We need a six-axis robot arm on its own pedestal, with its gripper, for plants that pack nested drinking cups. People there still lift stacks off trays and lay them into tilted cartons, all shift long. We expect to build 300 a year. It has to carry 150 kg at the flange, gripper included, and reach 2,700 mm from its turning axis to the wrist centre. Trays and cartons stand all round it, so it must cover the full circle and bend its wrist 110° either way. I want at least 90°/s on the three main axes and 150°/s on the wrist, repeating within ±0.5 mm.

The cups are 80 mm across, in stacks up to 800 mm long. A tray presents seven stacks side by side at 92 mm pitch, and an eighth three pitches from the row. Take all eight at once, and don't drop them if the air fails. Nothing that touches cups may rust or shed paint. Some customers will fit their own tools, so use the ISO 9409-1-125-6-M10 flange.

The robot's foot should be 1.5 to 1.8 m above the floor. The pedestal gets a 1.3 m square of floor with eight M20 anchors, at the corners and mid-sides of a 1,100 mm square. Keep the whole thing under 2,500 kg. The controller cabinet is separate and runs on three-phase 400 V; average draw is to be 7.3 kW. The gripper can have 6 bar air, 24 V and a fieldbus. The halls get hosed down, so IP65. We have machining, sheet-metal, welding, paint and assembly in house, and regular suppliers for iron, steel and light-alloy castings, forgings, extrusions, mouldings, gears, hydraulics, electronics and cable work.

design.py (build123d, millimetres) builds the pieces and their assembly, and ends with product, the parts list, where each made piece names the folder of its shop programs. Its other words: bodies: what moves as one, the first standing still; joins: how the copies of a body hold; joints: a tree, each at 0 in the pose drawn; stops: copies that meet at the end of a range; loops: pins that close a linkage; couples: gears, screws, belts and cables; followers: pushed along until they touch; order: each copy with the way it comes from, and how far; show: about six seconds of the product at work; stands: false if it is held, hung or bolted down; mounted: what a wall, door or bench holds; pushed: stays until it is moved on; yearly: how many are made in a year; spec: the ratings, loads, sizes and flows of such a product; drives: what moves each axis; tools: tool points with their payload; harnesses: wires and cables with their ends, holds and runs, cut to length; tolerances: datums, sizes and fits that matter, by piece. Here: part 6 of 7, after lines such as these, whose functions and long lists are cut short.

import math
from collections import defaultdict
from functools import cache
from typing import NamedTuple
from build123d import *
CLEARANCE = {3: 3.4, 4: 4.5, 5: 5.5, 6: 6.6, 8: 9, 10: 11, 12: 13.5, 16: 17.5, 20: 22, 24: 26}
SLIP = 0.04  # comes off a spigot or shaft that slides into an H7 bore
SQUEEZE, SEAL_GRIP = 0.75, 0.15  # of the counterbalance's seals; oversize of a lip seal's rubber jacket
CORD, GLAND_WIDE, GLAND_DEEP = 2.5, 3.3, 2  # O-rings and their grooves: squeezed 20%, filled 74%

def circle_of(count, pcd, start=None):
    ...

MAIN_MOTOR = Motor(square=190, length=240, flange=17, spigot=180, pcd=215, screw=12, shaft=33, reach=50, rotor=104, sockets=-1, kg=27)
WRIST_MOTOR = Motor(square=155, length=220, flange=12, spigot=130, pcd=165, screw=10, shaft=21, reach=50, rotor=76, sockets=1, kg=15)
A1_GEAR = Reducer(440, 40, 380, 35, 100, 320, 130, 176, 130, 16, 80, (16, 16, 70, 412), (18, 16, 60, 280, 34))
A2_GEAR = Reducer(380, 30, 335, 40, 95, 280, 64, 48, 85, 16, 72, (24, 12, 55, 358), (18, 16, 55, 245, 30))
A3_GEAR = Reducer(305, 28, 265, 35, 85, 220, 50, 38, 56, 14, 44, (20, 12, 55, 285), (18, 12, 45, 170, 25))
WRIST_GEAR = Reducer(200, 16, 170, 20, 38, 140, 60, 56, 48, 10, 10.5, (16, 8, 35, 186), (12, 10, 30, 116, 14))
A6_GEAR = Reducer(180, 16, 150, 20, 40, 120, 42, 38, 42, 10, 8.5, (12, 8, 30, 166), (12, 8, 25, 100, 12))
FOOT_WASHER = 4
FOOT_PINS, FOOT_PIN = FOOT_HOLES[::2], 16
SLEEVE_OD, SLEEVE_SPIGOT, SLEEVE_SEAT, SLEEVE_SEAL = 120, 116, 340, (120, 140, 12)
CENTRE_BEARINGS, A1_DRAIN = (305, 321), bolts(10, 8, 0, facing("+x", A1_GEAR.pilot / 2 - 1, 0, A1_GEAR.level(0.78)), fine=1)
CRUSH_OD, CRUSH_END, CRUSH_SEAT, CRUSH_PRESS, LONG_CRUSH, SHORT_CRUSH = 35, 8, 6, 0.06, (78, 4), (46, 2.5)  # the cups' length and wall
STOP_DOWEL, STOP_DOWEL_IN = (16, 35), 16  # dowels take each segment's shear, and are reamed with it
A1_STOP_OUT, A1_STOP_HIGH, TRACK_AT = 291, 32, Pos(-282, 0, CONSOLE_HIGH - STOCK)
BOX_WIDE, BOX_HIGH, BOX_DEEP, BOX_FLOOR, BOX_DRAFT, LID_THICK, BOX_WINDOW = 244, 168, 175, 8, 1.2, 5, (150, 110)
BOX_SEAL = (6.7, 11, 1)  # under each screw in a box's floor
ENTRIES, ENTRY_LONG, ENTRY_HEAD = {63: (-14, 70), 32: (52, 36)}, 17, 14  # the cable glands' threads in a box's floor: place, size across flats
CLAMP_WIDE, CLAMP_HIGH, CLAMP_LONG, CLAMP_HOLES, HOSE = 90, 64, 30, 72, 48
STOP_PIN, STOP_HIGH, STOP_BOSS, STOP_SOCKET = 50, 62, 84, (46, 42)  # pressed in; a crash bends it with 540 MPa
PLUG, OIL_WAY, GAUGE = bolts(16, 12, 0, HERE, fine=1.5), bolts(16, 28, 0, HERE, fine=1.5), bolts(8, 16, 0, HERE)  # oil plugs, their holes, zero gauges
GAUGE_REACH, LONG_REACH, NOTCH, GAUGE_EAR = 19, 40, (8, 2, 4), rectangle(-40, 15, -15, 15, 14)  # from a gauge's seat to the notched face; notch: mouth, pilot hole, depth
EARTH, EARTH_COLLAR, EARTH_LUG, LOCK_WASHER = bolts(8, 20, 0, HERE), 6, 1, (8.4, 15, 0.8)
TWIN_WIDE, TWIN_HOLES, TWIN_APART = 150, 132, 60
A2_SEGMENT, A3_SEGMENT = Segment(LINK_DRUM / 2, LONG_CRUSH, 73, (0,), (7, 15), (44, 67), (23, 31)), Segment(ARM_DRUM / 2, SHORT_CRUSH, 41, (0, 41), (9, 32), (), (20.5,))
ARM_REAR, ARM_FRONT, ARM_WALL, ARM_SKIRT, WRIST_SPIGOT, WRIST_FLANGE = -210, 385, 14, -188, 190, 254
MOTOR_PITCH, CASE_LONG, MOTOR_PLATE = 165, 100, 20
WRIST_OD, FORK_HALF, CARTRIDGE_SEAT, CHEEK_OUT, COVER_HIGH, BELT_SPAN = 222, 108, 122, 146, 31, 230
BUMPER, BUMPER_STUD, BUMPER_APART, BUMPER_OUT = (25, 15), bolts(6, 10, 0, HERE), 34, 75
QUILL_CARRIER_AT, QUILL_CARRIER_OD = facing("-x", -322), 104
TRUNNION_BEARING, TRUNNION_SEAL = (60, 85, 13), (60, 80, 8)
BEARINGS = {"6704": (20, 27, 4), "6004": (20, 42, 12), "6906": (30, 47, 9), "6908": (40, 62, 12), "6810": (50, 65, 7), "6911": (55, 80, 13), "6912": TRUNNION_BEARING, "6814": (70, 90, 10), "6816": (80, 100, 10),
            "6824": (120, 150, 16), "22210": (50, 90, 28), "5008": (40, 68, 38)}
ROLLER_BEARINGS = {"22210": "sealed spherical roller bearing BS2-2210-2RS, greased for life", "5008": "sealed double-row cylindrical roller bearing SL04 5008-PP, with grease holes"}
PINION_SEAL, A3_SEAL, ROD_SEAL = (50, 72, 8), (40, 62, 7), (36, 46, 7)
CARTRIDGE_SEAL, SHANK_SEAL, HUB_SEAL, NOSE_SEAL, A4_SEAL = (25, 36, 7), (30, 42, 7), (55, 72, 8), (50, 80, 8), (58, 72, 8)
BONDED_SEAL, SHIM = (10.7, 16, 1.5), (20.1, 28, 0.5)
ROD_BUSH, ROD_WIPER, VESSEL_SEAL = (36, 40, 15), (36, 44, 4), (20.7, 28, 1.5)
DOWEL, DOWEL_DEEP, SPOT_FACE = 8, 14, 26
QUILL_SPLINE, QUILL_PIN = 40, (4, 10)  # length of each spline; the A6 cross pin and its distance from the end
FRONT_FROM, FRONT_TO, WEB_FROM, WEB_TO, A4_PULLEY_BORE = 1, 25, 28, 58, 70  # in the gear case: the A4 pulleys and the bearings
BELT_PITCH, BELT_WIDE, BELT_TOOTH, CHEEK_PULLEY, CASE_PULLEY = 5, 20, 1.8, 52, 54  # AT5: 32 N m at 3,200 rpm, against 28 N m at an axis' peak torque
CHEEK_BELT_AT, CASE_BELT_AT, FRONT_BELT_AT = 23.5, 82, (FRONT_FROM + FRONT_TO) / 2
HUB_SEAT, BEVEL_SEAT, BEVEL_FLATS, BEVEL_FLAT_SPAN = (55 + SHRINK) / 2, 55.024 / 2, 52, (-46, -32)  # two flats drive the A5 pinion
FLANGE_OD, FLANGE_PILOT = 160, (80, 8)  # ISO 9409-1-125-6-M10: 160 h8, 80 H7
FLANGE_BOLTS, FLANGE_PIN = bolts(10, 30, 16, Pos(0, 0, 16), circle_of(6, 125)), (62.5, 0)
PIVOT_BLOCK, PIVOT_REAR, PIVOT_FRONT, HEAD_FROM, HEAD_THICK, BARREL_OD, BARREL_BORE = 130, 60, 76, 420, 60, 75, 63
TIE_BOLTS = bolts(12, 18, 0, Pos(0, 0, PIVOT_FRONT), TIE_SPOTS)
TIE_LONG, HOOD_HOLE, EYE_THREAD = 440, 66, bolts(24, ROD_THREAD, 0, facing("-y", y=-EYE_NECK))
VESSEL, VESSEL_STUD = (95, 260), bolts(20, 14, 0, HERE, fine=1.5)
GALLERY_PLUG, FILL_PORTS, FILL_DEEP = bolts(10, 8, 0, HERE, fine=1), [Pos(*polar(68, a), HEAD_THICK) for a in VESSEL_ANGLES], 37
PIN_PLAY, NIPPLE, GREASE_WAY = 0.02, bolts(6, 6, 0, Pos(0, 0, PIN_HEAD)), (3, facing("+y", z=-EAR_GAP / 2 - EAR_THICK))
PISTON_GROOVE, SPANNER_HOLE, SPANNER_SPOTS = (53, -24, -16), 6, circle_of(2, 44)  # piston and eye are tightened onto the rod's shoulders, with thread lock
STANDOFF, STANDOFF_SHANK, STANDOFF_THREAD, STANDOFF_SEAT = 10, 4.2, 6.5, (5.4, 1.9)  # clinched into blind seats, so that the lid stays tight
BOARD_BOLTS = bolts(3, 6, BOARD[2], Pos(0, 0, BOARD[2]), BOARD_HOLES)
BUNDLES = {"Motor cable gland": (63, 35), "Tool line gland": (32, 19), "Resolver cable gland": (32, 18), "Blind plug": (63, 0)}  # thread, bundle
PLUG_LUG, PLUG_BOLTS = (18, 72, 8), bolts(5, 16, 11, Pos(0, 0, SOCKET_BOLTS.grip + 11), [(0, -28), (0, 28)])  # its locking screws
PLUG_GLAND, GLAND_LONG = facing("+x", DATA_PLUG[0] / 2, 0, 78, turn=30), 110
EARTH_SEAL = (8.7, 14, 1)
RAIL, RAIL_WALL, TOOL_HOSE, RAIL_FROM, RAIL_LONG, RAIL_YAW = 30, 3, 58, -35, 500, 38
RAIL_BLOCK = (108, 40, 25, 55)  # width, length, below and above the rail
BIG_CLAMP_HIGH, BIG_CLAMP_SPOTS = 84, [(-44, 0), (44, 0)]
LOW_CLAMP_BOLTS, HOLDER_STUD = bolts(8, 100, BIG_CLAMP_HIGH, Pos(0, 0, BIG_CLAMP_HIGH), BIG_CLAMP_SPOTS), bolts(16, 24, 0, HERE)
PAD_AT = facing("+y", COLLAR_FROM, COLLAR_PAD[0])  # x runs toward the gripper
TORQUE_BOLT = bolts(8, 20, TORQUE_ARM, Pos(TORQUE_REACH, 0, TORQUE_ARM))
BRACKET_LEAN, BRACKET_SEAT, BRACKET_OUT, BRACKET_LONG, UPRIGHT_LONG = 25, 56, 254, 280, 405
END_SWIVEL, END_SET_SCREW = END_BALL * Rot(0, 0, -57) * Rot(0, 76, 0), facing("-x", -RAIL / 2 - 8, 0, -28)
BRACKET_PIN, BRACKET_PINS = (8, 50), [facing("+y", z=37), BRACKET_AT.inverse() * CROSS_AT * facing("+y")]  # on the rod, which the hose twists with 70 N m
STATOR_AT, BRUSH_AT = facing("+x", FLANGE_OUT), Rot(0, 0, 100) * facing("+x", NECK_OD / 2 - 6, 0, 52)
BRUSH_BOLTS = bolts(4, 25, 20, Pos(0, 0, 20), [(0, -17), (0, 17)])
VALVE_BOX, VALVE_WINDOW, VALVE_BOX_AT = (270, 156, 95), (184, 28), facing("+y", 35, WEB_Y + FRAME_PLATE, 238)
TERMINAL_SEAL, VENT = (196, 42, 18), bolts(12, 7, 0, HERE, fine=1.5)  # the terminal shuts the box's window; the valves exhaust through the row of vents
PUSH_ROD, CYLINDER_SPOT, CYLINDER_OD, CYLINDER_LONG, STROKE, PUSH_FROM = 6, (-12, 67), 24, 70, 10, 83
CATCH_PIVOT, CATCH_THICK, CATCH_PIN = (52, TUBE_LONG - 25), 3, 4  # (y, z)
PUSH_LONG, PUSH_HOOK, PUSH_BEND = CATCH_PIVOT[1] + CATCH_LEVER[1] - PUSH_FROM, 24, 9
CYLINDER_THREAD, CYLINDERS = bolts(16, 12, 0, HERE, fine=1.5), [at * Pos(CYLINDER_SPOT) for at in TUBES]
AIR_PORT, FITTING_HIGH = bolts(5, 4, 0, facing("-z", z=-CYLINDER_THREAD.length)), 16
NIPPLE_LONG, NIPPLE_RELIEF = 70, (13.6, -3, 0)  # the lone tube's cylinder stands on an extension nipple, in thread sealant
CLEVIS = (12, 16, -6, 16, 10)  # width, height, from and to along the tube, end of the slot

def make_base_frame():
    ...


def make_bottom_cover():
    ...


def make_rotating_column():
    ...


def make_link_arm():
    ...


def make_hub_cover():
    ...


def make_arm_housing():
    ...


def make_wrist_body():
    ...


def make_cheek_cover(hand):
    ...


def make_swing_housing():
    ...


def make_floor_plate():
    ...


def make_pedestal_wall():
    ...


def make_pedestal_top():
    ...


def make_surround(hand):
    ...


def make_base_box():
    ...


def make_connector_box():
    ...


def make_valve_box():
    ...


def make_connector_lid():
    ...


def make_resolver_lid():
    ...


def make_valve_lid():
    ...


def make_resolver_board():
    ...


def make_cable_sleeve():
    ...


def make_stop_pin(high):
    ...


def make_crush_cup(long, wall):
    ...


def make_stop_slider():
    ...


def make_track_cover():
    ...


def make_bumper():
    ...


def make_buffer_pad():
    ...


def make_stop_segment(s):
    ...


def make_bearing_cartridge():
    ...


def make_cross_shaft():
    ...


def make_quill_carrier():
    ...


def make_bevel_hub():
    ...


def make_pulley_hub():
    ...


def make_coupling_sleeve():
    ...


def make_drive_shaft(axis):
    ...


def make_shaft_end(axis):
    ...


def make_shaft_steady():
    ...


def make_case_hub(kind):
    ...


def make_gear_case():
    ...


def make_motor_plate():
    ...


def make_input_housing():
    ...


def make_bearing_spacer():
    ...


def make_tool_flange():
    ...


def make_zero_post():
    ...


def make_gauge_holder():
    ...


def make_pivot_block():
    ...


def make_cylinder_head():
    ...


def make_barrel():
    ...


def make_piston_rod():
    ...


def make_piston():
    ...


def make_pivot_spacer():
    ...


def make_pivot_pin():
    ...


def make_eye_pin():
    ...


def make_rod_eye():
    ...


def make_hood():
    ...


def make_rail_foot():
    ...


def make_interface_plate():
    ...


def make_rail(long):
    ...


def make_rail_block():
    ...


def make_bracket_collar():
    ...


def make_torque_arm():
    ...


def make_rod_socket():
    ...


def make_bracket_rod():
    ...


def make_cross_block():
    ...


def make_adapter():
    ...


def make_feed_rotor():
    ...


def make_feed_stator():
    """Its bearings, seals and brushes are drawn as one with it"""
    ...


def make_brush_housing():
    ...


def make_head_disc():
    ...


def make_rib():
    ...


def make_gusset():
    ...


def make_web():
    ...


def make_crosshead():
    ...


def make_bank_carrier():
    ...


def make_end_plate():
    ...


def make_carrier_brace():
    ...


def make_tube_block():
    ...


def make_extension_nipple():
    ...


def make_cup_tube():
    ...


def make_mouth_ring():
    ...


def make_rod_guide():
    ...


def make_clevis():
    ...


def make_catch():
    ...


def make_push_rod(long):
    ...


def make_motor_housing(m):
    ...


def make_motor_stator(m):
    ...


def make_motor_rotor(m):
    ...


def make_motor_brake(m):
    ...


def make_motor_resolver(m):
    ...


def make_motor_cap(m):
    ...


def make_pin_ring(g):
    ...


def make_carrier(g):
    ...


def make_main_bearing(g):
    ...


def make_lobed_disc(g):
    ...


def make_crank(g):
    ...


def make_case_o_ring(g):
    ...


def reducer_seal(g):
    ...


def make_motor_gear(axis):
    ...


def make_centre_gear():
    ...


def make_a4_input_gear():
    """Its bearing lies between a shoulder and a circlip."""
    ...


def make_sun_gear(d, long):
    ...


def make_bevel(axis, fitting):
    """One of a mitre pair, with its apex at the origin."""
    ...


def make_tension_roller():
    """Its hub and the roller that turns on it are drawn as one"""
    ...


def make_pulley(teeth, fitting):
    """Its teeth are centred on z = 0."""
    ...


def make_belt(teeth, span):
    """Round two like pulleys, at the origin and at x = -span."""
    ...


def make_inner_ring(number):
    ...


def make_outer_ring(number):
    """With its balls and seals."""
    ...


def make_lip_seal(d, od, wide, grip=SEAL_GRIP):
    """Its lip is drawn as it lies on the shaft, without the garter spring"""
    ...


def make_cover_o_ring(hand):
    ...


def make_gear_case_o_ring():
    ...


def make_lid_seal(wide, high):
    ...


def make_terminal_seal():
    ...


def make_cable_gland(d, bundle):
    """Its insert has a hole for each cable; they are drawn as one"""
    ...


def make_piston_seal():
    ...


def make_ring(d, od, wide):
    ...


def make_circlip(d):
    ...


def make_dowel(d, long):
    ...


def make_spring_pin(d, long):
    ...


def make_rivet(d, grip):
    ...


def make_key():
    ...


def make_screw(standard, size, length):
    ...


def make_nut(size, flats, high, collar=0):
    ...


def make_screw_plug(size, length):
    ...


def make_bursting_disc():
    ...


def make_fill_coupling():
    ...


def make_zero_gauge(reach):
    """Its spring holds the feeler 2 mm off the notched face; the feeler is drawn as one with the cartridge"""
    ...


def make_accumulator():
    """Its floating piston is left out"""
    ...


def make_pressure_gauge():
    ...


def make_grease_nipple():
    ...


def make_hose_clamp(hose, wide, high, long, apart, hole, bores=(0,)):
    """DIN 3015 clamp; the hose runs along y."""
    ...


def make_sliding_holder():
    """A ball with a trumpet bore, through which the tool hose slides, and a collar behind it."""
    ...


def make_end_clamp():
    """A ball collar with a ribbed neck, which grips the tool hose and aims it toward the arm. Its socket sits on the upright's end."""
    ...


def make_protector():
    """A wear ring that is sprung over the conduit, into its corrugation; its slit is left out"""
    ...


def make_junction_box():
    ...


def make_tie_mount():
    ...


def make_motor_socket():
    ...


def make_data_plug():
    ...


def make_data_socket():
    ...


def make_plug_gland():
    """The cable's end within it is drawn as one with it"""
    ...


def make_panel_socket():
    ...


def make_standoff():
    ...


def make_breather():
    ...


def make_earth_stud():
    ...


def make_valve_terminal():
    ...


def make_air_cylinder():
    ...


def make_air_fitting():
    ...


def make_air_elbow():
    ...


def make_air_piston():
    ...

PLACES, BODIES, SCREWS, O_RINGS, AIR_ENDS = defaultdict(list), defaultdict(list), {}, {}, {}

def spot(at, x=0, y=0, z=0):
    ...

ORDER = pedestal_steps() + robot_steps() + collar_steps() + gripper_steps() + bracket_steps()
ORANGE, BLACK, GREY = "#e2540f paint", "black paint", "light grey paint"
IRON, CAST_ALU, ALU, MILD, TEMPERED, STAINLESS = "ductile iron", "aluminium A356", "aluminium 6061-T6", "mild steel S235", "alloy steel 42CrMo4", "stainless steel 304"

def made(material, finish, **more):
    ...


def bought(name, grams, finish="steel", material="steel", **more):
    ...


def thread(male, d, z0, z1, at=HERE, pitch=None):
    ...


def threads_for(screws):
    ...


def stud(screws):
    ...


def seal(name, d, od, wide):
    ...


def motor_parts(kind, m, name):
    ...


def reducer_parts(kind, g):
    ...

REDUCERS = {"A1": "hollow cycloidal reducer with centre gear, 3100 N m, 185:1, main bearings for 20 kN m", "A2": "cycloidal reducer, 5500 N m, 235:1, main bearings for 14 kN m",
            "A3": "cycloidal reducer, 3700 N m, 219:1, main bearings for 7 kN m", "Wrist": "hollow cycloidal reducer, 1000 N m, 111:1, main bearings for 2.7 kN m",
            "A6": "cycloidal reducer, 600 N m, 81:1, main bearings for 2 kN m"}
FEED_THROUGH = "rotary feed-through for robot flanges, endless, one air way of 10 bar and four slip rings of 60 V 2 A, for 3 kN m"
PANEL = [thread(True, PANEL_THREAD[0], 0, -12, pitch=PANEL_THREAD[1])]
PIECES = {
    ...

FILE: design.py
    "Rib": made(ALU, "aluminium"),
    "Gusset": made(ALU, "aluminium"),
    "Web": made(ALU, "aluminium"),
    "Crosshead": made(ALU, "aluminium"),
    "Valve box": made(CAST_ALU, "#d9d9d4 paint"),
    "Valve box lid": made(ALU, "#d9d9d4 paint"),
    "Tube block": made("aluminium 6063-T6", "aluminium"),
    "Cup tube": made(STAINLESS, "stainless steel"),
    "Mouth ring": made(STAINLESS, "stainless steel"),
    "Rod guide": made(STAINLESS, "stainless steel"),
    "Clevis": made(STAINLESS, "stainless steel"),
    "Catch": made(STAINLESS, "stainless steel"),
    "Push rod": made(STAINLESS, "stainless steel"),
    "Long crush cup": made(MILD, "blackened steel"),
    "Short crush cup": made(MILD, "blackened steel"),
    "Connector box": made(CAST_ALU, BLACK),
    "Bottom cover": made("galvanised steel DX51D", "zinc steel"),
    "A5 shaft end": made(TEMPERED, "steel"),
    "A6 shaft end": made(TEMPERED, "steel"),
    "Torque arm": made(STAINLESS, "stainless steel"),
    "Rod socket": made(ALU, "aluminium"),
    "Bank carrier": made(ALU, "aluminium"),
    "Carrier end plate": made(ALU, "aluminium"),
    "Carrier brace": made(ALU, "aluminium"),
    "Hub cover": made(MILD, ORANGE),
    "Short push rod": made(STAINLESS, "stainless steel"),
    "Extension nipple": made(ALU, "aluminium", threads=[thread(True, CYLINDER_THREAD.size, NIPPLE_RELIEF[1], -CYLINDER_THREAD.length, pitch=CYLINDER_THREAD.fine)]),
    **motor_parts("Main motor", MAIN_MOTOR, "AC servomotor 400 V, 5 kW, 27 N m at stall, up to 4500 rpm, with resolver and 24 V holding brake 45 N m"),
    **motor_parts("A2 motor", MAIN_MOTOR, "AC servomotor 400 V, 5 kW, 27 N m at stall, up to 4500 rpm, with resolver and 24 V holding brake 55 N m"),  # holds the arm without the counterbalance
    **motor_parts("Wrist motor", WRIST_MOTOR, "AC servomotor 400 V, 2.5 kW, 12 N m at stall, up to 4500 rpm, with resolver and 24 V holding brake 14 N m"),
    **reducer_parts("A1", A1_GEAR), **reducer_parts("A2", A2_GEAR), **reducer_parts("A3", A3_GEAR), **reducer_parts("Wrist", WRIST_GEAR), **reducer_parts("A6", A6_GEAR),
    "A1 centre gear": bought(REDUCERS["A1"], 9000, "ground steel"),
    "A1 input gear": bought(REDUCERS["A1"], 650, "ground steel"),
    "A2 input gear": bought(REDUCERS["A2"], 480, "ground steel"),
    "A3 input gear": bought(REDUCERS["A3"], 1500, "ground steel"),
    "A4 input gear": bought(REDUCERS["Wrist"], 1000, "ground steel"),
    "A4 input seal": bought(REDUCERS["Wrist"], 22, "black rubber", "rubber FKM"),
    "A5 input gear": bought(REDUCERS["Wrist"], 300, "ground steel"),
    "A6 input gear": bought(REDUCERS["A6"], 140, "ground steel"),
    "A5 bevel pinion": bought("lapped bevel gear, module 3, 30 teeth, bore 55 with two flats", 420, "ground steel", "case-hardened steel"),
    "A5 bevel wheel": bought("lapped bevel gear, module 3, 30 teeth, bore 20 with keyway", 580, "ground steel", "case-hardened steel"),
    "A6 bevel pinion": bought("lapped bevel gear, module 2, 26 teeth, splined shank", 290, "ground steel", "case-hardened steel"),
    "A6 bevel wheel": bought("lapped bevel gear, module 2, 26 teeth, bore 20 with keyway", 230, "ground steel", "case-hardened steel"),
    "Cheek pulley": bought("timing pulley AT5, 52 teeth, bore 20 with keyway", 320, "aluminium", "aluminium"),
    "A4 pulley": bought("timing pulley AT5, 54 teeth, bore 70 H7", 290),
    "Shaft pulley": bought("timing pulley AT5, 54 teeth, bore 55 H7", 620),
    "Motor pulley": bought("timing pulley AT5, 54 teeth, bore 70 H7", 290),
    "Cheek belt": bought("timing belt AT5 GEN III, 20 wide, 720 long, steel cords", 49, "black rubber", "rubber", flexible=True),
    "Case belt": bought("timing belt AT5 GEN III, 20 wide, 600 long, steel cords", 41, "black rubber", "rubber", flexible=True),
    "Tension roller": bought("eccentric belt tension roller 40 x 22 on a sealed ball bearing", 190),
    **{f"Bearing {number} {ring} ring": bought(f"{ROLLER_BEARINGS.get(number, f'ball bearing {number}-2RS C{3 + (d <= 40)}')}, {d} x {od} x {wide}",
                                               share * (od * od - d * d) * wide, "ground steel", "bearing steel")
       for number, (d, od, wide) in BEARINGS.items() for ring, share in (("outer", 0.003), ("inner", 0.0013))},
    "Sleeve seal": seal("rotary shaft seal", *SLEEVE_SEAL),
    "Pinion seal": seal("rotary shaft seal", *PINION_SEAL),
    "A3 shaft seal": seal("rotary shaft seal", *A3_SEAL),
    "Cartridge seal": seal("rotary shaft seal", *CARTRIDGE_SEAL),
    "Hub seal": seal("rotary shaft seal", *HUB_SEAL),
    "Nose seal": seal("rotary shaft seal", *NOSE_SEAL),
    "Shank seal": seal("rotary shaft seal", *SHANK_SEAL),
    "Trunnion seal": seal("rotary shaft seal", *TRUNNION_SEAL),
    "Left cover O-ring": bought("O-ring 302 x 2, NBR", 3.7, "black rubber", "rubber NBR"),
    "Right cover O-ring": bought("O-ring 277 x 2, NBR", 3.4, "black rubber", "rubber NBR"),
    "Bonded seal": bought("bonded seal M10, 10.7 x 16 x 1.5, nitrile, 400 bar", 1),
    "Bevel shim": bought("shim ring 20 x 28 x 0.5, steel, DIN 988", 1.2),
    "Rod seal": bought("hydraulic rod seal 36 x 46 x 7, polyurethane u-cup, 400 bar", 4, "black rubber", "rubber"),
    "Piston seal": seal("piston seal", PISTON_GROOVE[0], BARREL_BORE, 8),
    "Rod wiper": bought("rod wiper 36 x 44 x 4, polyurethane in a steel case", 6, "black rubber", "rubber"),
    "Accumulator seal": bought("bonded seal M20, 20.7 x 28 x 1.5, nitrile, 400 bar", 3),
    "Rod bush": bought("wrapped plain bush 36 x 40 x 15", 28, "bronze", "bronze"),
    "Circlip 40": bought("external circlip DIN 471 40 x 1.75", 6, "blackened steel", "spring steel", flexible=True),
    "Circlip 50": bought("external circlip DIN 471 50 x 2", 10, "blackened steel", "spring steel", flexible=True),
    "Circlip 70": bought("external circlip DIN 471 70 x 2.5", 22, "blackened steel", "spring steel", flexible=True),
    "Circlip 80": bought("external circlip DIN 471 80 x 2.5", 27, "blackened steel", "spring steel", flexible=True),
    "Circlip 120": bought("external snap ring SW 120 x 2.5", 31, "blackened steel", "spring steel", flexible=True),
    "Buffer pad": bought("polyurethane buffer pad 32 x 8, 95 Shore A", 8, "black rubber", "rubber"),
    "A5 buffer": bought("polyurethane stop buffer 25 x 15 with M6 stud, 90 Shore A", 20, "black rubber", "rubber", threads=stud(BUMPER_STUD)),
    "Key": bought("parallel key DIN 6885 A 6 x 6 x 18", 5),
    "Shaft washer": bought("large washer ISO 7093 M8", 6),
    "Foot washer": {"bought": "ISO7089 M24"},
    "Foot pin": {"bought": "ISO2338 16x40"},
    "Stop dowel": {"bought": "ISO2338 16x35"},
    "Case dowel": {"bought": "ISO2338 8x24"},
    "Gripper dowel": {"bought": "ISO2338 8x24"},
    "Flange pin": {"bought": "ISO2338 10x24"},
    "Coupling pin": bought("slotted spring pin ISO 8752 4 x 26", 1.6, "blackened steel", "spring steel"),
    "Bracket pin": bought("slotted spring pin ISO 8752 8 x 50", 12, "blackened steel", "spring steel"),
    "Catch rivet": {"bought": "RIVET 4x12"},
    "Tie nut": {"bought": "ISO4032 M12x1.75 class 10"},
    "Rod lock nut": {"bought": "ISO4032 M6"},
    "Standoff": bought(f"concealed-head self-clinching standoff M3 x {STANDOFF}", 1, "stainless steel", threads=[thread(False, BOARD_BOLTS.size, STANDOFF, STANDOFF - STANDOFF_THREAD)]),
    "Oil plug": bought("magnetic screw plug DIN 908 M16x1.5 with sealing ring", 23, threads=stud(PLUG)),
    "Drain plug": bought("taper screw plug DIN 906 M10x1", 4, threads=stud(A1_DRAIN)),
    "Gallery plug": bought("screw plug M10x1 with sealing ring, 400 bar", 8, threads=stud(GALLERY_PLUG)),
    "Bursting disc": bought("bursting disc safety plug M10x1 with sealing ring, opens at 250 bar", 14, "stainless steel", threads=stud(GALLERY_PLUG)),
    "Fill coupling": bought("hydraulic test coupling M10x1 with sealing ring, check valve and cap, 400 bar", 55, threads=stud(GALLERY_PLUG)),
    "Zero gauge": bought("gauge cartridge for the zeroing probe, 17 long, sprung feeler with 8 mm of travel, with cap", 18, threads=[thread(True, GAUGE.size, 0, 2 - GAUGE.length)]),
    "Long zero gauge": bought("gauge cartridge for the zeroing probe, 38 long, sprung feeler with 8 mm of travel, with cap", 23, threads=[thread(True, GAUGE.size, 0, 2 - GAUGE.length)]),
    "Accumulator": bought("piston accumulator 0.75 l, 95 x 260, 280 bar, nitrogen", 6000, BLACK, threads=stud(VESSEL_STUD)),
    "Pressure gauge": bought("pressure gauge 40, 0 to 250 bar, glycerine-filled, M10x1 at the back with sealing ring", 90, "stainless steel", threads=stud(GALLERY_PLUG)),
    "Grease nipple": bought("grease nipple DIN 71412 A M6", 3, threads=stud(NIPPLE)),
    "Hose clamp": bought("hose clamp pair DIN 3015, 48 mm", 90, "black plastic", "PA6"),
    "Twin hose clamp": bought("twin hose clamp DIN 3015-3, 2 x 48 mm, with tapped inserts", 180, "black plastic", "PA6", threads=[thread(False, 8, 0, CLAMP_HIGH, Pos(at)) for at in circle_of(2, TWIN_HOLES, 0)]),
    "Tool hose clamp": bought("conduit clamp pair, 58 mm", 210, "black plastic", "PA6"),
    "End clamp": bought("ball collar with clamp for conduit 58 mm, for a rod of 30", 420, "black plastic", "PA6", threads=[thread(False, 8, 0, -8, END_SET_SCREW)]),
    "Feed-through rotor": bought(FEED_THROUGH, 5200, BLACK, "aluminium"),
    "Feed-through stator": bought(FEED_THROUGH, 2000, BLACK, "aluminium", threads=threads_for(TORQUE_BOLT.on(STATOR_AT.inverse() * PAD_AT)) + threads_for(BRUSH_BOLTS.on(BRUSH_AT))),
    "Feed-through brush housing": bought(FEED_THROUGH, 100, "grey plastic", "PA6"),
    "Air fitting": bought("push-in fitting M5 for 4 mm hose, with sealing ring", 4, "nickel", "brass", threads=stud(AIR_PORT)),
    "Tie mount": bought("screw-on cable tie mount", 9, "black plastic", "PA6"),
    "Sliding holder": bought("sliding ball holder for conduit 58 mm, on a steel stud M16", 900, "#26263c plastic", "PA6", threads=stud(HOLDER_STUD)),
    "Junction box": bought("junction box IP65 for 24 V, fieldbus and air, with M12 sockets and push-in unions", 1400, BLACK, "aluminium"),
    "Motor socket": bought("heavy-duty bulkhead housing size 24 B, IP65 on its flange gasket, with six modules: three of 4 x 40 A 830 V, two of 6 x 16 A 500 V, one of 12 x 10 A for the brakes; two PE terminals",
                           420, "grey paint", "aluminium"),
    **{name: bought(f"{'split multi-hole cable gland' if bundle else 'blind plug'} M{d}x1.5 with gasket, IP65", 1.5 * d, "black plastic", "PA6", threads=[thread(True, d, 0, -ENTRY_LONG, pitch=1.5)])
       for name, (d, bundle) in BUNDLES.items()},
    **{f"Gland nut {d}": bought(f"lock nut M{d}x1.5 for a cable gland", 0.25 * d, "black plastic", "PA6", threads=[thread(False, d, 0, 7, pitch=1.5)]) for d in ENTRIES},
    "Base lid seal": bought("sponge cord ring 250 x 3, closed-cell EPDM foam", 3, "black rubber", "EPDM foam"),
    "Valve lid seal": bought("sponge cord ring 258 x 3, closed-cell EPDM foam", 3, "black rubber", "EPDM foam"),
    "Terminal O-ring": bought("O-ring 140 x 2, NBR", 1.7, "black rubber", "rubber NBR"),
    "Gear case O-ring": bought("O-ring 387 x 2, NBR", 4.7, "black rubber", "rubber NBR"),
    "Box screw seal": bought("bonded seal M6, 6.7 x 11 x 1, nitrile", 0.4),
    "Earth stud seal": bought("bonded seal M8, 8.7 x 14 x 1, nitrile", 0.6),
    "Data socket": bought("heavy-duty bulkhead housing size 24 B, IP65 on its flange gasket, for screw locking, with a screened 8-pin module on leads", 330, "aluminium", "aluminium",
                          threads=threads_for(PLUG_BOLTS)),
    "Data plug": bought("heavy-duty hood size 24 B, side entry M32, with a screened 8-pin module", 360, "#85878a paint", "aluminium", threads=[thread(False, 32, 0, -12, PLUG_GLAND, 1.5)]),
    "Data plug gland": bought("cable gland M32 x 1.5 with bend protection, IP68", 45, "black plastic", "PA6", threads=[thread(True, 32, 0, -12, pitch=1.5)]),
    "Hose protector": bought("protector ring for conduit 58 mm, slit", 130, "black rubber", "rubber NBR"),
    "Box breather": bought("breather M12x1.5 with membrane, rain cap and O-ring, IP67", 14, "black plastic", "PA6", threads=stud(VENT)),
    "Box vent": bought("breather plug M12x1.5 with membrane and O-ring, IP67", 4, "#d9d9d4 plastic", "PA6", threads=stud(VENT)),
    "Inspection plug": bought("screw plug DIN 908 M16x1.5 with sealing ring", 22, threads=stud(PLUG)),
    "Signal socket": bought("M12 panel socket, 8 pins, M20 x 1.5 with O-ring", 35, "nickel", "brass", threads=PANEL),
    "Air union": bought("self-sealing bulkhead coupling for 12 mm hose, M20 x 1.5 with O-ring", 45, "nickel", "brass", threads=PANEL),
    "Earth stud": bought("earthing stud M8", 22, "brass", "brass", threads=[*stud(EARTH), thread(True, EARTH.size, EARTH_COLLAR, 22)]),
    "Earth nut": {"bought": "ISO4032 M8"},
    "Earth washer": bought("serrated lock washer DIN 6798 A M8", 0.8),
    "Valve terminal": bought("valve terminal, eight 3/2 solenoid valves 24 V 1 W, with fieldbus node", 1100, "grey plastic", "aluminium"),
    "Air elbow": bought("long push-in swivel elbow M5 for 4 mm hose", 12, "nickel", "brass", threads=stud(AIR_PORT)),
    "Air cylinder": bought("single-acting air cylinder 20 x 10, spring return, 165 N at 6 bar", 95, "aluminium", "aluminium", threads=stud(CYLINDER_THREAD) + threads_for(AIR_PORT)),
    "Air piston": bought("single-acting air cylinder 20 x 10, spring return, 165 N at 6 bar", 55, "chrome", "stainless steel", threads=[thread(False, 6, 95, 81)]),
    **{name: {"bought": f"{standard} M{size}x{length}"} for name, (standard, size, length) in SCREWS.items()},
    "Tie rod": {"bought": f"ROD M{TIE_BOLTS.size}x{TIE_LONG} 10.9"},
    **{name: {"bought": f"ORING {d}x{CORD}"} for name, d in O_RINGS.items()},
}
for name, piece in PIECES.items():
    if "bought" not in piece:
        piece["folder"] = name.lower().replace(" ", "_")

CLOSE_FITS = {  # a point on each fit's skin, or on the axis for the flange's pin hole, and its band about the size as drawn
    "Input housing": ([WRIST_SPIGOT / 2, 0, -4], "h6"), "Arm housing": ([ARM_FRONT - 4, WRIST_SPIGOT / 2, 0], "H7"),
    "Quill carrier": ([QUILL_CARRIER_OD / 2, 0, -15], "h6"), "Wrist body": (spot(QUILL_CARRIER_AT, 0, QUILL_CARRIER_OD / 2, -15), "H7"),
    "A4 lay shaft": ([HUB_SEAT, 0, FRONT_BELT_AT], "js6"), "A4 hub": ([A4_PULLEY_BORE / 2, 0, FRONT_BELT_AT], "js6"), "Pulley hub": ([HUB_SEAT, 0, CASE_BELT_AT], "js6"),
    "A5 motor shaft": ([A4_PULLEY_BORE / 2, 0, CASE_BELT_AT], "js6"), "Tool flange": ([*FLANGE_PIN, -6], "H7"),
    "Rotating column": ([SLEEVE_SPIGOT / 2, 0, SLEEVE_SEAT + 12], "H7")}
TOLERANCES = {name: {"features": [{"at": at, "size": band}]} for name, (at, band) in CLOSE_FITS.items()}
TOLERANCES["Tool flange"]["features"] += [{"at": [0, FLANGE_PILOT[0] / 2, -4], "size": "H7"}, {"at": [0, FLANGE_OD / 2, -8], "size": "h8"}]
TOLERANCES["together"] = [["Link arm", "A2 stop segment"], ["Arm housing", "A3 stop segment"]]

if __name__ == "__main__":
    assembly = Compound(children=[
        *[at * make_floor_plate() for at in PLACES["Floor plate"]],  # Floor plate
        *[at * make_pedestal_wall() for at in PLACES["Pedestal wall"]],  # Pedestal wall
        *[at * make_pedestal_top() for at in PLACES["Pedestal top"]],  # Pedestal top
        *[at * make_base_frame() for at in PLACES["Base frame"]],  # Base frame
        *[at * make_surround(1) for at in PLACES["Left surround"]],  # Left surround
        *[at * make_surround(-1) for at in PLACES["Right surround"]],  # Right surround
        *[at * make_base_box() for at in PLACES["Base box"]],  # Base box
        *[at * make_connector_box() for at in PLACES["Connector box"]],  # Connector box
        *[at * make_bottom_cover() for at in PLACES["Bottom cover"]],  # Bottom cover
        *[at * make_hub_cover() for at in PLACES["Hub cover"]],  # Hub cover
        *[at * make_connector_lid() for at in PLACES["Connector lid"]],  # Connector lid
        *[at * make_resolver_lid() for at in PLACES["Resolver lid"]],  # Resolver lid
        *[at * make_resolver_board() for at in PLACES["Resolver board"]],  # Resolver board
        *[at * make_cable_sleeve() for at in PLACES["Cable sleeve"]],  # Cable sleeve
        *[at * make_rotating_column() for at in PLACES["Rotating column"]],  # Rotating column
        *[at * make_stop_pin(STOP_HIGH) for at in PLACES["Stop pin"]],  # Stop pin
        *[at * make_stop_pin(A1_STOP_HIGH) for at in PLACES["A1 stop pin"]],  # A1 stop pin
        *[at * make_crush_cup(*LONG_CRUSH) for at in PLACES["Long crush cup"]],  # Long crush cup
        *[at * make_crush_cup(*SHORT_CRUSH) for at in PLACES["Short crush cup"]],  # Short crush cup
        *[at * make_zero_post() for at in PLACES["Zero post"]],  # Zero post
        *[at * make_track_cover() for at in PLACES["Track cover"]],  # Track cover
        *[at * make_stop_slider() for at in PLACES["Stop slider"]],  # Stop slider
        *[at * make_link_arm() for at in PLACES["Link arm"]],  # Link arm
        *[at * make_stop_segment(A2_SEGMENT) for at in PLACES["A2 stop segment"]],  # A2 stop segment
        *[at * make_stop_segment(A3_SEGMENT) for at in PLACES["A3 stop segment"]],  # A3 stop segment
        *[at * make_pivot_block() for at in PLACES["Pivot block"]],  # Pivot block
        *[at * make_barrel() for at in PLACES["Balancer barrel"]],  # Balancer barrel
        *[at * make_cylinder_head() for at in PLACES["Cylinder head"]],  # Cylinder head
        *[at * make_piston_rod() for at in PLACES["Piston rod"]],  # Piston rod
        *[at * make_piston() for at in PLACES["Piston"]],  # Piston
        *[at * make_rod_eye() for at in PLACES["Rod eye"]],  # Rod eye
        *[at * make_pivot_pin() for at in PLACES["Pivot pin"]],  # Pivot pin
        *[at * make_eye_pin() for at in PLACES["Eye pin"]],  # Eye pin
        *[at * make_pivot_spacer() for at in PLACES["Pivot spacer"]],  # Pivot spacer
        *[at * make_hood() for at in PLACES["Balancer hood"]],  # Balancer hood
        *[at * make_arm_housing() for at in PLACES["Arm housing"]],  # Arm housing
        *[at * make_gear_case() for at in PLACES["Gear case"]],  # Gear case
        *[at * make_motor_plate() for at in PLACES["Motor plate"]],  # Motor plate
        *[at * make_case_hub("lay shaft") for at in PLACES["A4 lay shaft"]],  # A4 lay shaft
        *[at * make_case_hub("motor shaft") for at in PLACES["A5 motor shaft"]],  # A5 motor shaft
        *[at * make_case_hub("A4 hub") for at in PLACES["A4 hub"]],  # A4 hub
        *[at * make_pulley_hub() for at in PLACES["Pulley hub"]],  # Pulley hub
        *[at * make_coupling_sleeve() for at in PLACES["Coupling sleeve"]],  # Coupling sleeve
        *[at * make_drive_shaft("A4") for at in PLACES["A4 drive shaft"]],  # A4 drive shaft
        *[at * make_drive_shaft("A5") for at in PLACES["A5 drive shaft"]],  # A5 drive shaft
        *[at * make_shaft_end("A5") for at in PLACES["A5 shaft end"]],  # A5 shaft end
        *[at * make_drive_shaft("A6") for at in PLACES["A6 drive shaft"]],  # A6 drive shaft
        *[at * make_shaft_end("A6") for at in PLACES["A6 shaft end"]],  # A6 shaft end
        *[at * make_shaft_steady() for at in PLACES["Shaft steady"]],  # Shaft steady
        *[at * make_input_housing() for at in PLACES["Input housing"]],  # Input housing
        *[at * make_bearing_spacer() for at in PLACES["Bearing spacer"]],  # Bearing spacer
        *[at * make_wrist_body() for at in PLACES["Wrist body"]],  # Wrist body
        *[at * make_cheek_cover(1) for at in PLACES["Left cheek cover"]],  # Left cheek cover
        *[at * make_cheek_cover(-1) for at in PLACES["Right cheek cover"]],  # Right cheek cover
        *[at * make_quill_carrier() for at in PLACES["Quill carrier"]],  # Quill carrier
        *[at * make_bevel_hub() for at in PLACES["Bevel hub"]],  # Bevel hub
        *[at * make_bearing_cartridge() for at in PLACES["Bearing cartridge"]],  # Bearing cartridge
        *[at * make_cross_shaft() for at in PLACES["Cross shaft"]],  # Cross shaft
        *[at * make_swing_housing() for at in PLACES["Swing housing"]],  # Swing housing
        *[at * make_tool_flange() for at in PLACES["Tool flange"]],  # Tool flange
        *[at * make_gauge_holder() for at in PLACES["Gauge holder"]],  # Gauge holder
        *[at * make_rail_foot() for at in PLACES["Rail foot"]],  # Rail foot
        *[at * make_interface_plate() for at in PLACES["Interface plate"]],  # Interface plate
        *[at * make_rail(RAIL_LONG) for at in PLACES["Hose rail"]],  # Hose rail
        *[at * make_rail_block() for at in PLACES["Rail block"]],  # Rail block
        *[at * make_bracket_rod() for at in PLACES["Bracket rod"]],  # Bracket rod
        *[at * make_cross_block() for at in PLACES["Cross block"]],  # Cross block
        *[at * make_bracket_collar() for at in PLACES["Bracket collar"]],  # Bracket collar
        *[at * make_torque_arm() for at in PLACES["Torque arm"]],  # Torque arm
        *[at * make_rod_socket() for at in PLACES["Rod socket"]],  # Rod socket
        *[at * make_rail(UPRIGHT_LONG) for at in PLACES["Bracket upright"]],  # Bracket upright
        *[at * make_adapter() for at in PLACES["Gripper adapter"]],  # Gripper adapter
        *[at * make_head_disc() for at in PLACES["Head disc"]],  # Head disc
        *[at * make_rib() for at in PLACES["Rib"]],  # Rib
        *[at * make_gusset() for at in PLACES["Gusset"]],  # Gusset
        *[at * make_web() for at in PLACES["Web"]],  # Web
        *[at * make_crosshead() for at in PLACES["Crosshead"]],  # Crosshead
        *[at * make_bank_carrier() for at in PLACES["Bank carrier"]],  # Bank carrier
        *[at * make_end_plate() for at in PLACES["Carrier end plate"]],  # Carrier end plate
        *[at * make_carrier_brace() for at in PLACES["Carrier brace"]],  # Carrier brace
        *[at * make_valve_box() for at in PLACES["Valve box"]],  # Valve box
        *[at * make_valve_lid() for at in PLACES["Valve box lid"]],  # Valve box lid
        *[at * make_tube_block() for at in PLACES["Tube block"]],  # Tube block
        *[at * make_cup_tube() for at in PLACES["Cup tube"]],  # Cup tube
        *[at * make_mouth_ring() for at in PLACES["Mouth ring"]],  # Mouth ring
        *[at * make_rod_guide() for at in PLACES["Rod guide"]],  # Rod guide
        *[at * make_clevis() for at in PLACES["Clevis"]],  # Clevis
        *[at * make_catch() for at in PLACES["Catch"]],  # Catch
        *[at * make_push_rod(PUSH_LONG) for at in PLACES["Push rod"]],  # Push rod
        *[at * make_push_rod(PUSH_LONG - NIPPLE_LONG) for at in PLACES["Short push rod"]],  # Short push rod
        *[at * make_extension_nipple() for at in PLACES["Extension nipple"]],  # Extension nipple
        *[at * make_centre_gear() for at in PLACES["A1 centre gear"]],  # A1 centre gear
        *[at * make_motor_gear("A1") for at in PLACES["A1 input gear"]],  # A1 input gear
        *[at * make_motor_gear("A2") for at in PLACES["A2 input gear"]],  # A2 input gear
        *[at * make_motor_gear("A3") for at in PLACES["A3 input gear"]],  # A3 input gear
        *[at * make_a4_input_gear() for at in PLACES["A4 input gear"]],  # A4 input gear
        *[at * make_lip_seal(*A4_SEAL, grip=0) for at in PLACES["A4 input seal"]],  # A4 input seal
        *[at * make_sun_gear(WRIST_GEAR.sun, 24) for at in PLACES["A5 input gear"]],  # A5 input gear
        *[at * make_sun_gear(A6_GEAR.sun, 25) for at in PLACES["A6 input gear"]],  # A6 input gear
        *[at * make_bevel("A5", "ring") for at in PLACES["A5 bevel pinion"]],  # A5 bevel pinion
        *[at * make_bevel("A5", "keyed") for at in PLACES["A5 bevel wheel"]],  # A5 bevel wheel
        *[at * make_bevel("A6", "shank") for at in PLACES["A6 bevel pinion"]],  # A6 bevel pinion
        *[at * make_bevel("A6", "keyed") for at in PLACES["A6 bevel wheel"]],  # A6 bevel wheel
        *[at * make_pulley(CHEEK_PULLEY, "keyed") for at in PLACES["Cheek pulley"]],  # Cheek pulley
        *[at * make_pulley(CASE_PULLEY, "plain") for at in PLACES["A4 pulley"]],  # A4 pulley
        *[at * make_pulley(CASE_PULLEY, "ring") for at in PLACES["Shaft pulley"]],  # Shaft pulley
        *[at * make_pulley(CASE_PULLEY, "plain") for at in PLACES["Motor pulley"]],  # Motor pulley
        *[at * make_belt(CHEEK_PULLEY, BELT_SPAN) for at in PLACES["Cheek belt"]],  # Cheek belt
        *[at * make_belt(CASE_PULLEY, MOTOR_PITCH) for at in PLACES["Case belt"]],  # Case belt
        *[at * make_tension_roller() for at in PLACES["Tension roller"]],  # Tension roller
        *[at * make_lip_seal(*SLEEVE_SEAL) for at in PLACES["Sleeve seal"]],  # Sleeve seal
        *[at * make_lip_seal(*PINION_SEAL) for at in PLACES["Pinion seal"]],  # Pinion seal
        *[at * make_lip_seal(*A3_SEAL) for at in PLACES["A3 shaft seal"]],  # A3 shaft seal
        *[at * make_lip_seal(*CARTRIDGE_SEAL) for at in PLACES["Cartridge seal"]],  # Cartridge seal
        *[at * make_lip_seal(*HUB_SEAL) for at in PLACES["Hub seal"]],  # Hub seal
        *[at * make_lip_seal(*NOSE_SEAL) for at in PLACES["Nose seal"]],  # Nose seal
        *[at * make_lip_seal(*SHANK_SEAL) for at in PLACES["Shank seal"]],  # Shank seal
        *[at * make_lip_seal(*TRUNNION_SEAL) for at in PLACES["Trunnion seal"]],  # Trunnion seal
        *[at * make_cover_o_ring(1) for at in PLACES["Left cover O-ring"]],  # Left cover O-ring
        *[at * make_cover_o_ring(-1) for at in PLACES["Right cover O-ring"]],  # Right cover O-ring
        *[at * make_ring(*BONDED_SEAL) for at in PLACES["Bonded seal"]],  # Bonded seal
        *[at * make_ring(*SHIM) for at in PLACES["Bevel shim"]],  # Bevel shim
        *[at * make_lip_seal(ROD_SEAL[0] - 2 * SQUEEZE, *ROD_SEAL[1:]) for at in PLACES["Rod seal"]],  # Rod seal
        *[at * make_lip_seal(ROD_WIPER[0] - SQUEEZE, *ROD_WIPER[1:]) for at in PLACES["Rod wiper"]],  # Rod wiper
        *[at * make_ring(*VESSEL_SEAL) for at in PLACES["Accumulator seal"]],  # Accumulator seal
        *[at * make_piston_seal() for at in PLACES["Piston seal"]],  # Piston seal
        *[at * make_ring(ROD_BUSH[0] + 2 * SLIP, *ROD_BUSH[1:]) for at in PLACES["Rod bush"]],  # Rod bush
        *[at * make_circlip(40) for at in PLACES["Circlip 40"]],  # Circlip 40
        *[at * make_circlip(50) for at in PLACES["Circlip 50"]],  # Circlip 50
        *[at * make_circlip(70) for at in PLACES["Circlip 70"]],  # Circlip 70
        *[at * make_circlip(80) for at in PLACES["Circlip 80"]],  # Circlip 80
        *[at * make_circlip(120) for at in PLACES["Circlip 120"]],  # Circlip 120
        *[at * make_buffer_pad() for at in PLACES["Buffer pad"]],  # Buffer pad
        *[at * make_bumper() for at in PLACES["A5 buffer"]],  # A5 buffer
        *[at * make_key() for at in PLACES["Key"]],  # Key
        *[at * make_ring(8.4, 24, 2) for at in PLACES["Shaft washer"]],  # Shaft washer
        *[at * make_ring(25, 44, FOOT_WASHER) for at in PLACES["Foot washer"]],  # Foot washer
        *[at * make_dowel(FOOT_PIN, 40) for at in PLACES["Foot pin"]],  # Foot pin
        *[at * make_dowel(*STOP_DOWEL) for at in PLACES["Stop dowel"]],  # Stop dowel
        *[at * make_dowel(DOWEL, 24) for at in PLACES["Case dowel"]],  # Case dowel
        *[at * make_dowel(DOWEL, 24) for at in PLACES["Gripper dowel"]],  # Gripper dowel
        *[at * make_dowel(10, 24) for at in PLACES["Flange pin"]],  # Flange pin
        *[at * make_spring_pin(QUILL_PIN[0], 26) for at in PLACES["Coupling pin"]],  # Coupling pin

        *[at * make_spring_pin(*BRACKET_PIN) for at in PLACES["Bracket pin"]],  # Bracket pin
        *[at * make_rivet(CATCH_PIN, CLEVIS[0]) for at in PLACES["Catch rivet"]],  # Catch rivet
        *[at * make_nut(12, 18, 10.8) for at in PLACES["Tie nut"]],  # Tie nut
        *[at * make_nut(PUSH_ROD, 10, 5.2) for at in PLACES["Rod lock nut"]],  # Rod lock nut
        *[at * make_standoff() for at in PLACES["Standoff"]],  # Standoff
        *[at * make_screw_plug(PLUG.size, PLUG.length) for at in PLACES["Oil plug"]],  # Oil plug
        *[at * make_screw("ISO4026", A1_DRAIN.size, A1_DRAIN.length) for at in PLACES["Drain plug"]],  # Drain plug
        *[at * make_screw_plug(GALLERY_PLUG.size, GALLERY_PLUG.length) for at in PLACES["Gallery plug"]],  # Gallery plug
        *[at * make_bursting_disc() for at in PLACES["Bursting disc"]],  # Bursting disc
        *[at * make_fill_coupling() for at in PLACES["Fill coupling"]],  # Fill coupling
        *[at * make_zero_gauge(GAUGE_REACH) for at in PLACES["Zero gauge"]],  # Zero gauge
        *[at * make_zero_gauge(LONG_REACH) for at in PLACES["Long zero gauge"]],  # Long zero gauge
        *[at * make_accumulator() for at in PLACES["Accumulator"]],  # Accumulator
        *[at * make_pressure_gauge() for at in PLACES["Pressure gauge"]],  # Pressure gauge
        *[at * make_grease_nipple() for at in PLACES["Grease nipple"]],  # Grease nipple
        *[at * make_hose_clamp(HOSE, CLAMP_WIDE, CLAMP_HIGH, CLAMP_LONG, CLAMP_HOLES, CLEARANCE[8]) for at in PLACES["Hose clamp"]],  # Hose clamp
        *[at * make_hose_clamp(HOSE, TWIN_WIDE, CLAMP_HIGH, CLAMP_LONG, TWIN_HOLES, 8, (-TWIN_APART / 2, TWIN_APART / 2)) for at in PLACES["Twin hose clamp"]],  # Twin hose clamp
        *[at * make_hose_clamp(TOOL_HOSE, RAIL_BLOCK[0], BIG_CLAMP_HIGH, RAIL_BLOCK[1], 2 * BIG_CLAMP_SPOTS[1][0], CLEARANCE[8]) for at in PLACES["Tool hose clamp"]],  # Tool hose clamp
        *[at * make_end_clamp() for at in PLACES["End clamp"]],  # End clamp
        *[at * make_protector() for at in PLACES["Hose protector"]],  # Hose protector
        *[at * make_feed_rotor() for at in PLACES["Feed-through rotor"]],  # Feed-through rotor
        *[at * make_feed_stator() for at in PLACES["Feed-through stator"]],  # Feed-through stator
        *[at * make_brush_housing() for at in PLACES["Feed-through brush housing"]],  # Feed-through brush housing
        *[at * make_air_fitting() for at in PLACES["Air fitting"]],  # Air fitting
        *[at * make_air_elbow() for at in PLACES["Air elbow"]],  # Air elbow
        *[at * make_tie_mount() for at in PLACES["Tie mount"]],  # Tie mount
        *[at * make_sliding_holder() for at in PLACES["Sliding holder"]],  # Sliding holder
        *[at * make_junction_box() for at in PLACES["Junction box"]],  # Junction box
        *[at * make_motor_socket() for at in PLACES["Motor socket"]],  # Motor socket
        *[at * make_data_socket() for at in PLACES["Data socket"]],  # Data socket
        *[at * make_data_plug() for at in PLACES["Data plug"]],  # Data plug
        *[at * make_plug_gland() for at in PLACES["Data plug gland"]],  # Data plug gland
        *[at * make_cable_gland(*BUNDLES["Motor cable gland"]) for at in PLACES["Motor cable gland"]],  # Motor cable gland
        *[at * make_cable_gland(*BUNDLES["Tool line gland"]) for at in PLACES["Tool line gland"]],  # Tool line gland
        *[at * make_cable_gland(*BUNDLES["Resolver cable gland"]) for at in PLACES["Resolver cable gland"]],  # Resolver cable gland
        *[at * make_cable_gland(*BUNDLES["Blind plug"]) for at in PLACES["Blind plug"]],  # Blind plug
        *[at * make_nut(63, ENTRIES[63][1], 7) for at in PLACES["Gland nut 63"]],  # Gland nut 63
        *[at * make_nut(32, ENTRIES[32][1], 7) for at in PLACES["Gland nut 32"]],  # Gland nut 32
        *[at * make_lid_seal(BOX_WIDE, BOX_HIGH) for at in PLACES["Base lid seal"]],  # Base lid seal
        *[at * make_lid_seal(*VALVE_BOX[:2]) for at in PLACES["Valve lid seal"]],  # Valve lid seal
        *[at * make_terminal_seal() for at in PLACES["Terminal O-ring"]],  # Terminal O-ring
        *[at * make_gear_case_o_ring() for at in PLACES["Gear case O-ring"]],  # Gear case O-ring
        *[at * make_ring(*BOX_SEAL) for at in PLACES["Box screw seal"]],  # Box screw seal
        *[at * make_ring(*EARTH_SEAL) for at in PLACES["Earth stud seal"]],  # Earth stud seal
        *[at * make_breather() for at in PLACES["Box breather"]],  # Box breather
        *[at * make_screw_plug(VENT.size, VENT.length) for at in PLACES["Box vent"]],  # Box vent
        *[at * make_screw_plug(PLUG.size, PLUG.length) for at in PLACES["Inspection plug"]],  # Inspection plug
        *[at * make_panel_socket() for at in PLACES["Signal socket"]],  # Signal socket
        *[at * make_panel_socket() for at in PLACES["Air union"]],  # Air union
        *[at * make_earth_stud() for at in PLACES["Earth stud"]],  # Earth stud
        *[at * make_ring(*LOCK_WASHER) for at in PLACES["Earth washer"]],  # Earth washer
        *[at * make_nut(EARTH.size, 13, 6.8) for at in PLACES["Earth nut"]],  # Earth nut
        *[at * make_valve_terminal() for at in PLACES["Valve terminal"]],  # Valve terminal
        *[at * make_air_cylinder() for at in PLACES["Air cylinder"]],  # Air cylinder
        *[at * make_air_piston() for at in PLACES["Air piston"]],  # Air piston
        *[at * make_motor_housing(MAIN_MOTOR) for at in PLACES["Main motor housing"]],  # Main motor housing
        *[at * make_motor_stator(MAIN_MOTOR) for at in PLACES["Main motor stator"]],  # Main motor stator
        *[at * make_motor_rotor(MAIN_MOTOR) for at in PLACES["Main motor rotor"]],  # Main motor rotor
        *[at * make_motor_brake(MAIN_MOTOR) for at in PLACES["Main motor brake"]],  # Main motor brake
        *[at * make_motor_resolver(MAIN_MOTOR) for at in PLACES["Main motor resolver"]],  # Main motor resolver
        *[at * make_motor_cap(MAIN_MOTOR) for at in PLACES["Main motor cap"]],  # Main motor cap
        *[at * make_motor_housing(MAIN_MOTOR) for at in PLACES["A2 motor housing"]],  # A2 motor housing
        *[at * make_motor_stator(MAIN_MOTOR) for at in PLACES["A2 motor stator"]],  # A2 motor stator
        *[at * make_motor_rotor(MAIN_MOTOR) for at in PLACES["A2 motor rotor"]],  # A2 motor rotor
        *[at * make_motor_brake(MAIN_MOTOR) for at in PLACES["A2 motor brake"]],  # A2 motor brake
        *[at * make_motor_resolver(MAIN_MOTOR) for at in PLACES["A2 motor resolver"]],  # A2 motor resolver
        *[at * make_motor_cap(MAIN_MOTOR) for at in PLACES["A2 motor cap"]],  # A2 motor cap
        *[at * make_motor_housing(WRIST_MOTOR) for at in PLACES["Wrist motor housing"]],  # Wrist motor housing
        *[at * make_motor_stator(WRIST_MOTOR) for at in PLACES["Wrist motor stator"]],  # Wrist motor stator
        *[at * make_motor_rotor(WRIST_MOTOR) for at in PLACES["Wrist motor rotor"]],  # Wrist motor rotor
        *[at * make_motor_brake(WRIST_MOTOR) for at in PLACES["Wrist motor brake"]],  # Wrist motor brake
        *[at * make_motor_resolver(WRIST_MOTOR) for at in PLACES["Wrist motor resolver"]],  # Wrist motor resolver
        *[at * make_motor_cap(WRIST_MOTOR) for at in PLACES["Wrist motor cap"]],  # Wrist motor cap
        *[at * make_pin_ring(A1_GEAR) for at in PLACES["A1 pin ring"]],  # A1 pin ring
        *[at * make_carrier(A1_GEAR) for at in PLACES["A1 carrier"]],  # A1 carrier
        *[at * make_main_bearing(A1_GEAR) for at in PLACES["A1 main bearing"]],  # A1 main bearing
        *[at * make_lobed_disc(A1_GEAR) for at in PLACES["A1 lobed disc"]],  # A1 lobed disc
        *[at * make_crank(A1_GEAR) for at in PLACES["A1 crank"]],  # A1 crank
        *[at * make_case_o_ring(A1_GEAR) for at in PLACES["A1 O-ring"]],  # A1 O-ring
        *[at * make_lip_seal(*reducer_seal(A1_GEAR), grip=0) for at in PLACES["A1 output seal"]],  # A1 output seal
        *[at * make_pin_ring(A2_GEAR) for at in PLACES["A2 pin ring"]],  # A2 pin ring
        *[at * make_carrier(A2_GEAR) for at in PLACES["A2 carrier"]],  # A2 carrier
        *[at * make_main_bearing(A2_GEAR) for at in PLACES["A2 main bearing"]],  # A2 main bearing
        *[at * make_lobed_disc(A2_GEAR) for at in PLACES["A2 lobed disc"]],  # A2 lobed disc
        *[at * make_crank(A2_GEAR) for at in PLACES["A2 crank"]],  # A2 crank
        *[at * make_case_o_ring(A2_GEAR) for at in PLACES["A2 O-ring"]],  # A2 O-ring
        *[at * make_lip_seal(*reducer_seal(A2_GEAR), grip=0) for at in PLACES["A2 output seal"]],  # A2 output seal
        *[at * make_pin_ring(A3_GEAR) for at in PLACES["A3 pin ring"]],  # A3 pin ring
        *[at * make_carrier(A3_GEAR) for at in PLACES["A3 carrier"]],  # A3 carrier
        *[at * make_main_bearing(A3_GEAR) for at in PLACES["A3 main bearing"]],  # A3 main bearing
        *[at * make_lobed_disc(A3_GEAR) for at in PLACES["A3 lobed disc"]],  # A3 lobed disc
        *[at * make_crank(A3_GEAR) for at in PLACES["A3 crank"]],  # A3 crank
        *[at * make_case_o_ring(A3_GEAR) for at in PLACES["A3 O-ring"]],  # A3 O-ring
        *[at * make_lip_seal(*reducer_seal(A3_GEAR), grip=0) for at in PLACES["A3 output seal"]],  # A3 output seal
        *[at * make_pin_ring(WRIST_GEAR) for at in PLACES["Wrist pin ring"]],  # Wrist pin ring
        *[at * make_carrier(WRIST_GEAR) for at in PLACES["Wrist carrier"]],  # Wrist carrier
        *[at * make_main_bearing(WRIST_GEAR) for at in PLACES["Wrist main bearing"]],  # Wrist main bearing
        *[at * make_lobed_disc(WRIST_GEAR) for at in PLACES["Wrist lobed disc"]],  # Wrist lobed disc
        *[at * make_crank(WRIST_GEAR) for at in PLACES["Wrist crank"]],  # Wrist crank
        *[at * make_case_o_ring(WRIST_GEAR) for at in PLACES["Wrist O-ring"]],  # Wrist O-ring
        *[at * make_lip_seal(*reducer_seal(WRIST_GEAR), grip=0) for at in PLACES["Wrist output seal"]],  # Wrist output seal
        *[at * make_pin_ring(A6_GEAR) for at in PLACES["A6 pin ring"]],  # A6 pin ring
        *[at * make_carrier(A6_GEAR) for at in PLACES["A6 carrier"]],  # A6 carrier
        *[at * make_main_bearing(A6_GEAR) for at in PLACES["A6 main bearing"]],  # A6 main bearing
        *[at * make_lobed_disc(A6_GEAR) for at in PLACES["A6 lobed disc"]],  # A6 lobed disc
        *[at * make_crank(A6_GEAR) for at in PLACES["A6 crank"]],  # A6 crank
        *[at * make_case_o_ring(A6_GEAR) for at in PLACES["A6 O-ring"]],  # A6 O-ring
        *[at * make_lip_seal(*reducer_seal(A6_GEAR), grip=0) for at in PLACES["A6 output seal"]],  # A6 output seal
        *[at * make_outer_ring("6704") for at in PLACES["Bearing 6704 outer ring"]],  # Bearing 6704 outer ring
        *[at * make_inner_ring("6704") for at in PLACES["Bearing 6704 inner ring"]],  # Bearing 6704 inner ring
        *[at * make_outer_ring("6004") for at in PLACES["Bearing 6004 outer ring"]],  # Bearing 6004 outer ring
        *[at * make_inner_ring("6004") for at in PLACES["Bearing 6004 inner ring"]],  # Bearing 6004 inner ring
        *[at * make_outer_ring("6906") for at in PLACES["Bearing 6906 outer ring"]],  # Bearing 6906 outer ring
        *[at * make_inner_ring("6906") for at in PLACES["Bearing 6906 inner ring"]],  # Bearing 6906 inner ring
        *[at * make_outer_ring("6908") for at in PLACES["Bearing 6908 outer ring"]],  # Bearing 6908 outer ring
        *[at * make_inner_ring("6908") for at in PLACES["Bearing 6908 inner ring"]],  # Bearing 6908 inner ring
        *[at * make_outer_ring("6810") for at in PLACES["Bearing 6810 outer ring"]],  # Bearing 6810 outer ring
        *[at * make_inner_ring("6810") for at in PLACES["Bearing 6810 inner ring"]],  # Bearing 6810 inner ring
        *[at * make_outer_ring("6911") for at in PLACES["Bearing 6911 outer ring"]],  # Bearing 6911 outer ring
        *[at * make_inner_ring("6911") for at in PLACES["Bearing 6911 inner ring"]],  # Bearing 6911 inner ring
        *[at * make_outer_ring("6912") for at in PLACES["Bearing 6912 outer ring"]],  # Bearing 6912 outer ring
        *[at * make_inner_ring("6912") for at in PLACES["Bearing 6912 inner ring"]],  # Bearing 6912 inner ring
        *[at * make_outer_ring("6814") for at in PLACES["Bearing 6814 outer ring"]],  # Bearing 6814 outer ring
        *[at * make_inner_ring("6814") for at in PLACES["Bearing 6814 inner ring"]],  # Bearing 6814 inner ring
        *[at * make_outer_ring("6816") for at in PLACES["Bearing 6816 outer ring"]],  # Bearing 6816 outer ring
        *[at * make_inner_ring("6816") for at in PLACES["Bearing 6816 inner ring"]],  # Bearing 6816 inner ring
        *[at * make_outer_ring("6824") for at in PLACES["Bearing 6824 outer ring"]],  # Bearing 6824 outer ring
        *[at * make_inner_ring("6824") for at in PLACES["Bearing 6824 inner ring"]],  # Bearing 6824 inner ring
        *[at * make_outer_ring("22210") for at in PLACES["Bearing 22210 outer ring"]],  # Bearing 22210 outer ring
        *[at * make_inner_ring("22210") for at in PLACES["Bearing 22210 inner ring"]],  # Bearing 22210 inner ring
        *[at * make_outer_ring("5008") for at in PLACES["Bearing 5008 outer ring"]],  # Bearing 5008 outer ring
        *[at * make_inner_ring("5008") for at in PLACES["Bearing 5008 inner ring"]],  # Bearing 5008 inner ring
        *[at * make_screw(*SCREWS["A1 case screw"]) for at in PLACES["A1 case screw"]],  # A1 case screw
        *[at * make_screw(*SCREWS["Tie mount screw"]) for at in PLACES["Tie mount screw"]],  # Tie mount screw
        *[at * make_screw(*SCREWS["Track screw, thread lock"]) for at in PLACES["Track screw, thread lock"]],  # Track screw, thread lock
        *[at * make_screw(*SCREWS["Segment head screw, thread lock"]) for at in PLACES["Segment head screw, thread lock"]],  # Segment head screw, thread lock
        *[at * make_screw(*SCREWS["Bottom cover screw"]) for at in PLACES["Bottom cover screw"]],  # Bottom cover screw
        *[at * make_screw(*SCREWS["A4 carrier screw"]) for at in PLACES["A4 carrier screw"]],  # A4 carrier screw
        *[at * make_screw(*SCREWS["A1 carrier screw"]) for at in PLACES["A1 carrier screw"]],  # A1 carrier screw
        *[at * make_screw(*SCREWS["Foot bolt"]) for at in PLACES["Foot bolt"]],  # Foot bolt
        *[at * make_screw(*SCREWS["Column clamp screw"]) for at in PLACES["Column clamp screw"]],  # Column clamp screw
        *[at * make_screw(*SCREWS["A2 case screw"]) for at in PLACES["A2 case screw"]],  # A2 case screw
        *[at * make_screw(*SCREWS["Input gear screw, thread lock"]) for at in PLACES["Input gear screw, thread lock"]],  # Input gear screw, thread lock
        *[at * make_screw(*SCREWS["Main motor screw"]) for at in PLACES["Main motor screw"]],  # Main motor screw
        *[at * make_screw(*SCREWS["Surround screw"]) for at in PLACES["Surround screw"]],  # Surround screw
        *[at * make_screw(*SCREWS["Segment screw, thread lock"]) for at in PLACES["Segment screw, thread lock"]],  # Segment screw, thread lock
        *[at * make_screw(*SCREWS["A2 carrier screw"]) for at in PLACES["A2 carrier screw"]],  # A2 carrier screw
        *[at * make_screw(*SCREWS["Roller screw"]) for at in PLACES["Roller screw"]],  # Roller screw
        *[at * make_screw(*SCREWS["A3 case screw"]) for at in PLACES["A3 case screw"]],  # A3 case screw
        *[at * make_screw(*SCREWS["Gear case screw"]) for at in PLACES["Gear case screw"]],  # Gear case screw
        *[at * make_screw(*SCREWS["Wrist motor screw"]) for at in PLACES["Wrist motor screw"]],  # Wrist motor screw
        *[at * make_screw(*SCREWS["A3 carrier screw"]) for at in PLACES["A3 carrier screw"]],  # A3 carrier screw
        *[at * make_screw(*SCREWS["Cartridge screw, thread lock"]) for at in PLACES["Cartridge screw, thread lock"]],  # Cartridge screw, thread lock
        *[at * make_screw(*SCREWS["Shaft screw, thread lock"]) for at in PLACES["Shaft screw, thread lock"]],  # Shaft screw, thread lock
        *[at * make_screw(*SCREWS["Quill carrier screw, thread lock"]) for at in PLACES["Quill carrier screw, thread lock"]],  # Quill carrier screw, thread lock
        *[at * make_screw(*SCREWS["Wrist case screw"]) for at in PLACES["Wrist case screw"]],  # Wrist case screw
        *[at * make_screw(*SCREWS["Wrist carrier screw"]) for at in PLACES["Wrist carrier screw"]],  # Wrist carrier screw
        *[at * make_screw(*SCREWS["A6 case screw"]) for at in PLACES["A6 case screw"]],  # A6 case screw
        *[at * make_screw(*SCREWS["A6 carrier screw"]) for at in PLACES["A6 carrier screw"]],  # A6 carrier screw
        *[at * make_screw(*SCREWS["Cover screw"]) for at in PLACES["Cover screw"]],  # Cover screw
        *[at * make_screw(*SCREWS["Gauge holder screw, thread lock"]) for at in PLACES["Gauge holder screw, thread lock"]],  # Gauge holder screw, thread lock
        *[at * make_screw(*SCREWS["Wrist screw"]) for at in PLACES["Wrist screw"]],  # Wrist screw
        *[at * make_screw(*SCREWS["Tie rod"]) for at in PLACES["Tie rod"]],  # Tie rod
        *[at * make_screw(*SCREWS["Hood screw"]) for at in PLACES["Hood screw"]],  # Hood screw
        *[at * make_screw(*SCREWS["Pin screw, thread lock"]) for at in PLACES["Pin screw, thread lock"]],  # Pin screw, thread lock
        *[at * make_screw(*SCREWS["Link clamp screw"]) for at in PLACES["Link clamp screw"]],  # Link clamp screw
        *[at * make_screw(*SCREWS["Arm clamp screw"]) for at in PLACES["Arm clamp screw"]],  # Arm clamp screw
        *[at * make_screw(*SCREWS["Junction screw"]) for at in PLACES["Junction screw"]],  # Junction screw
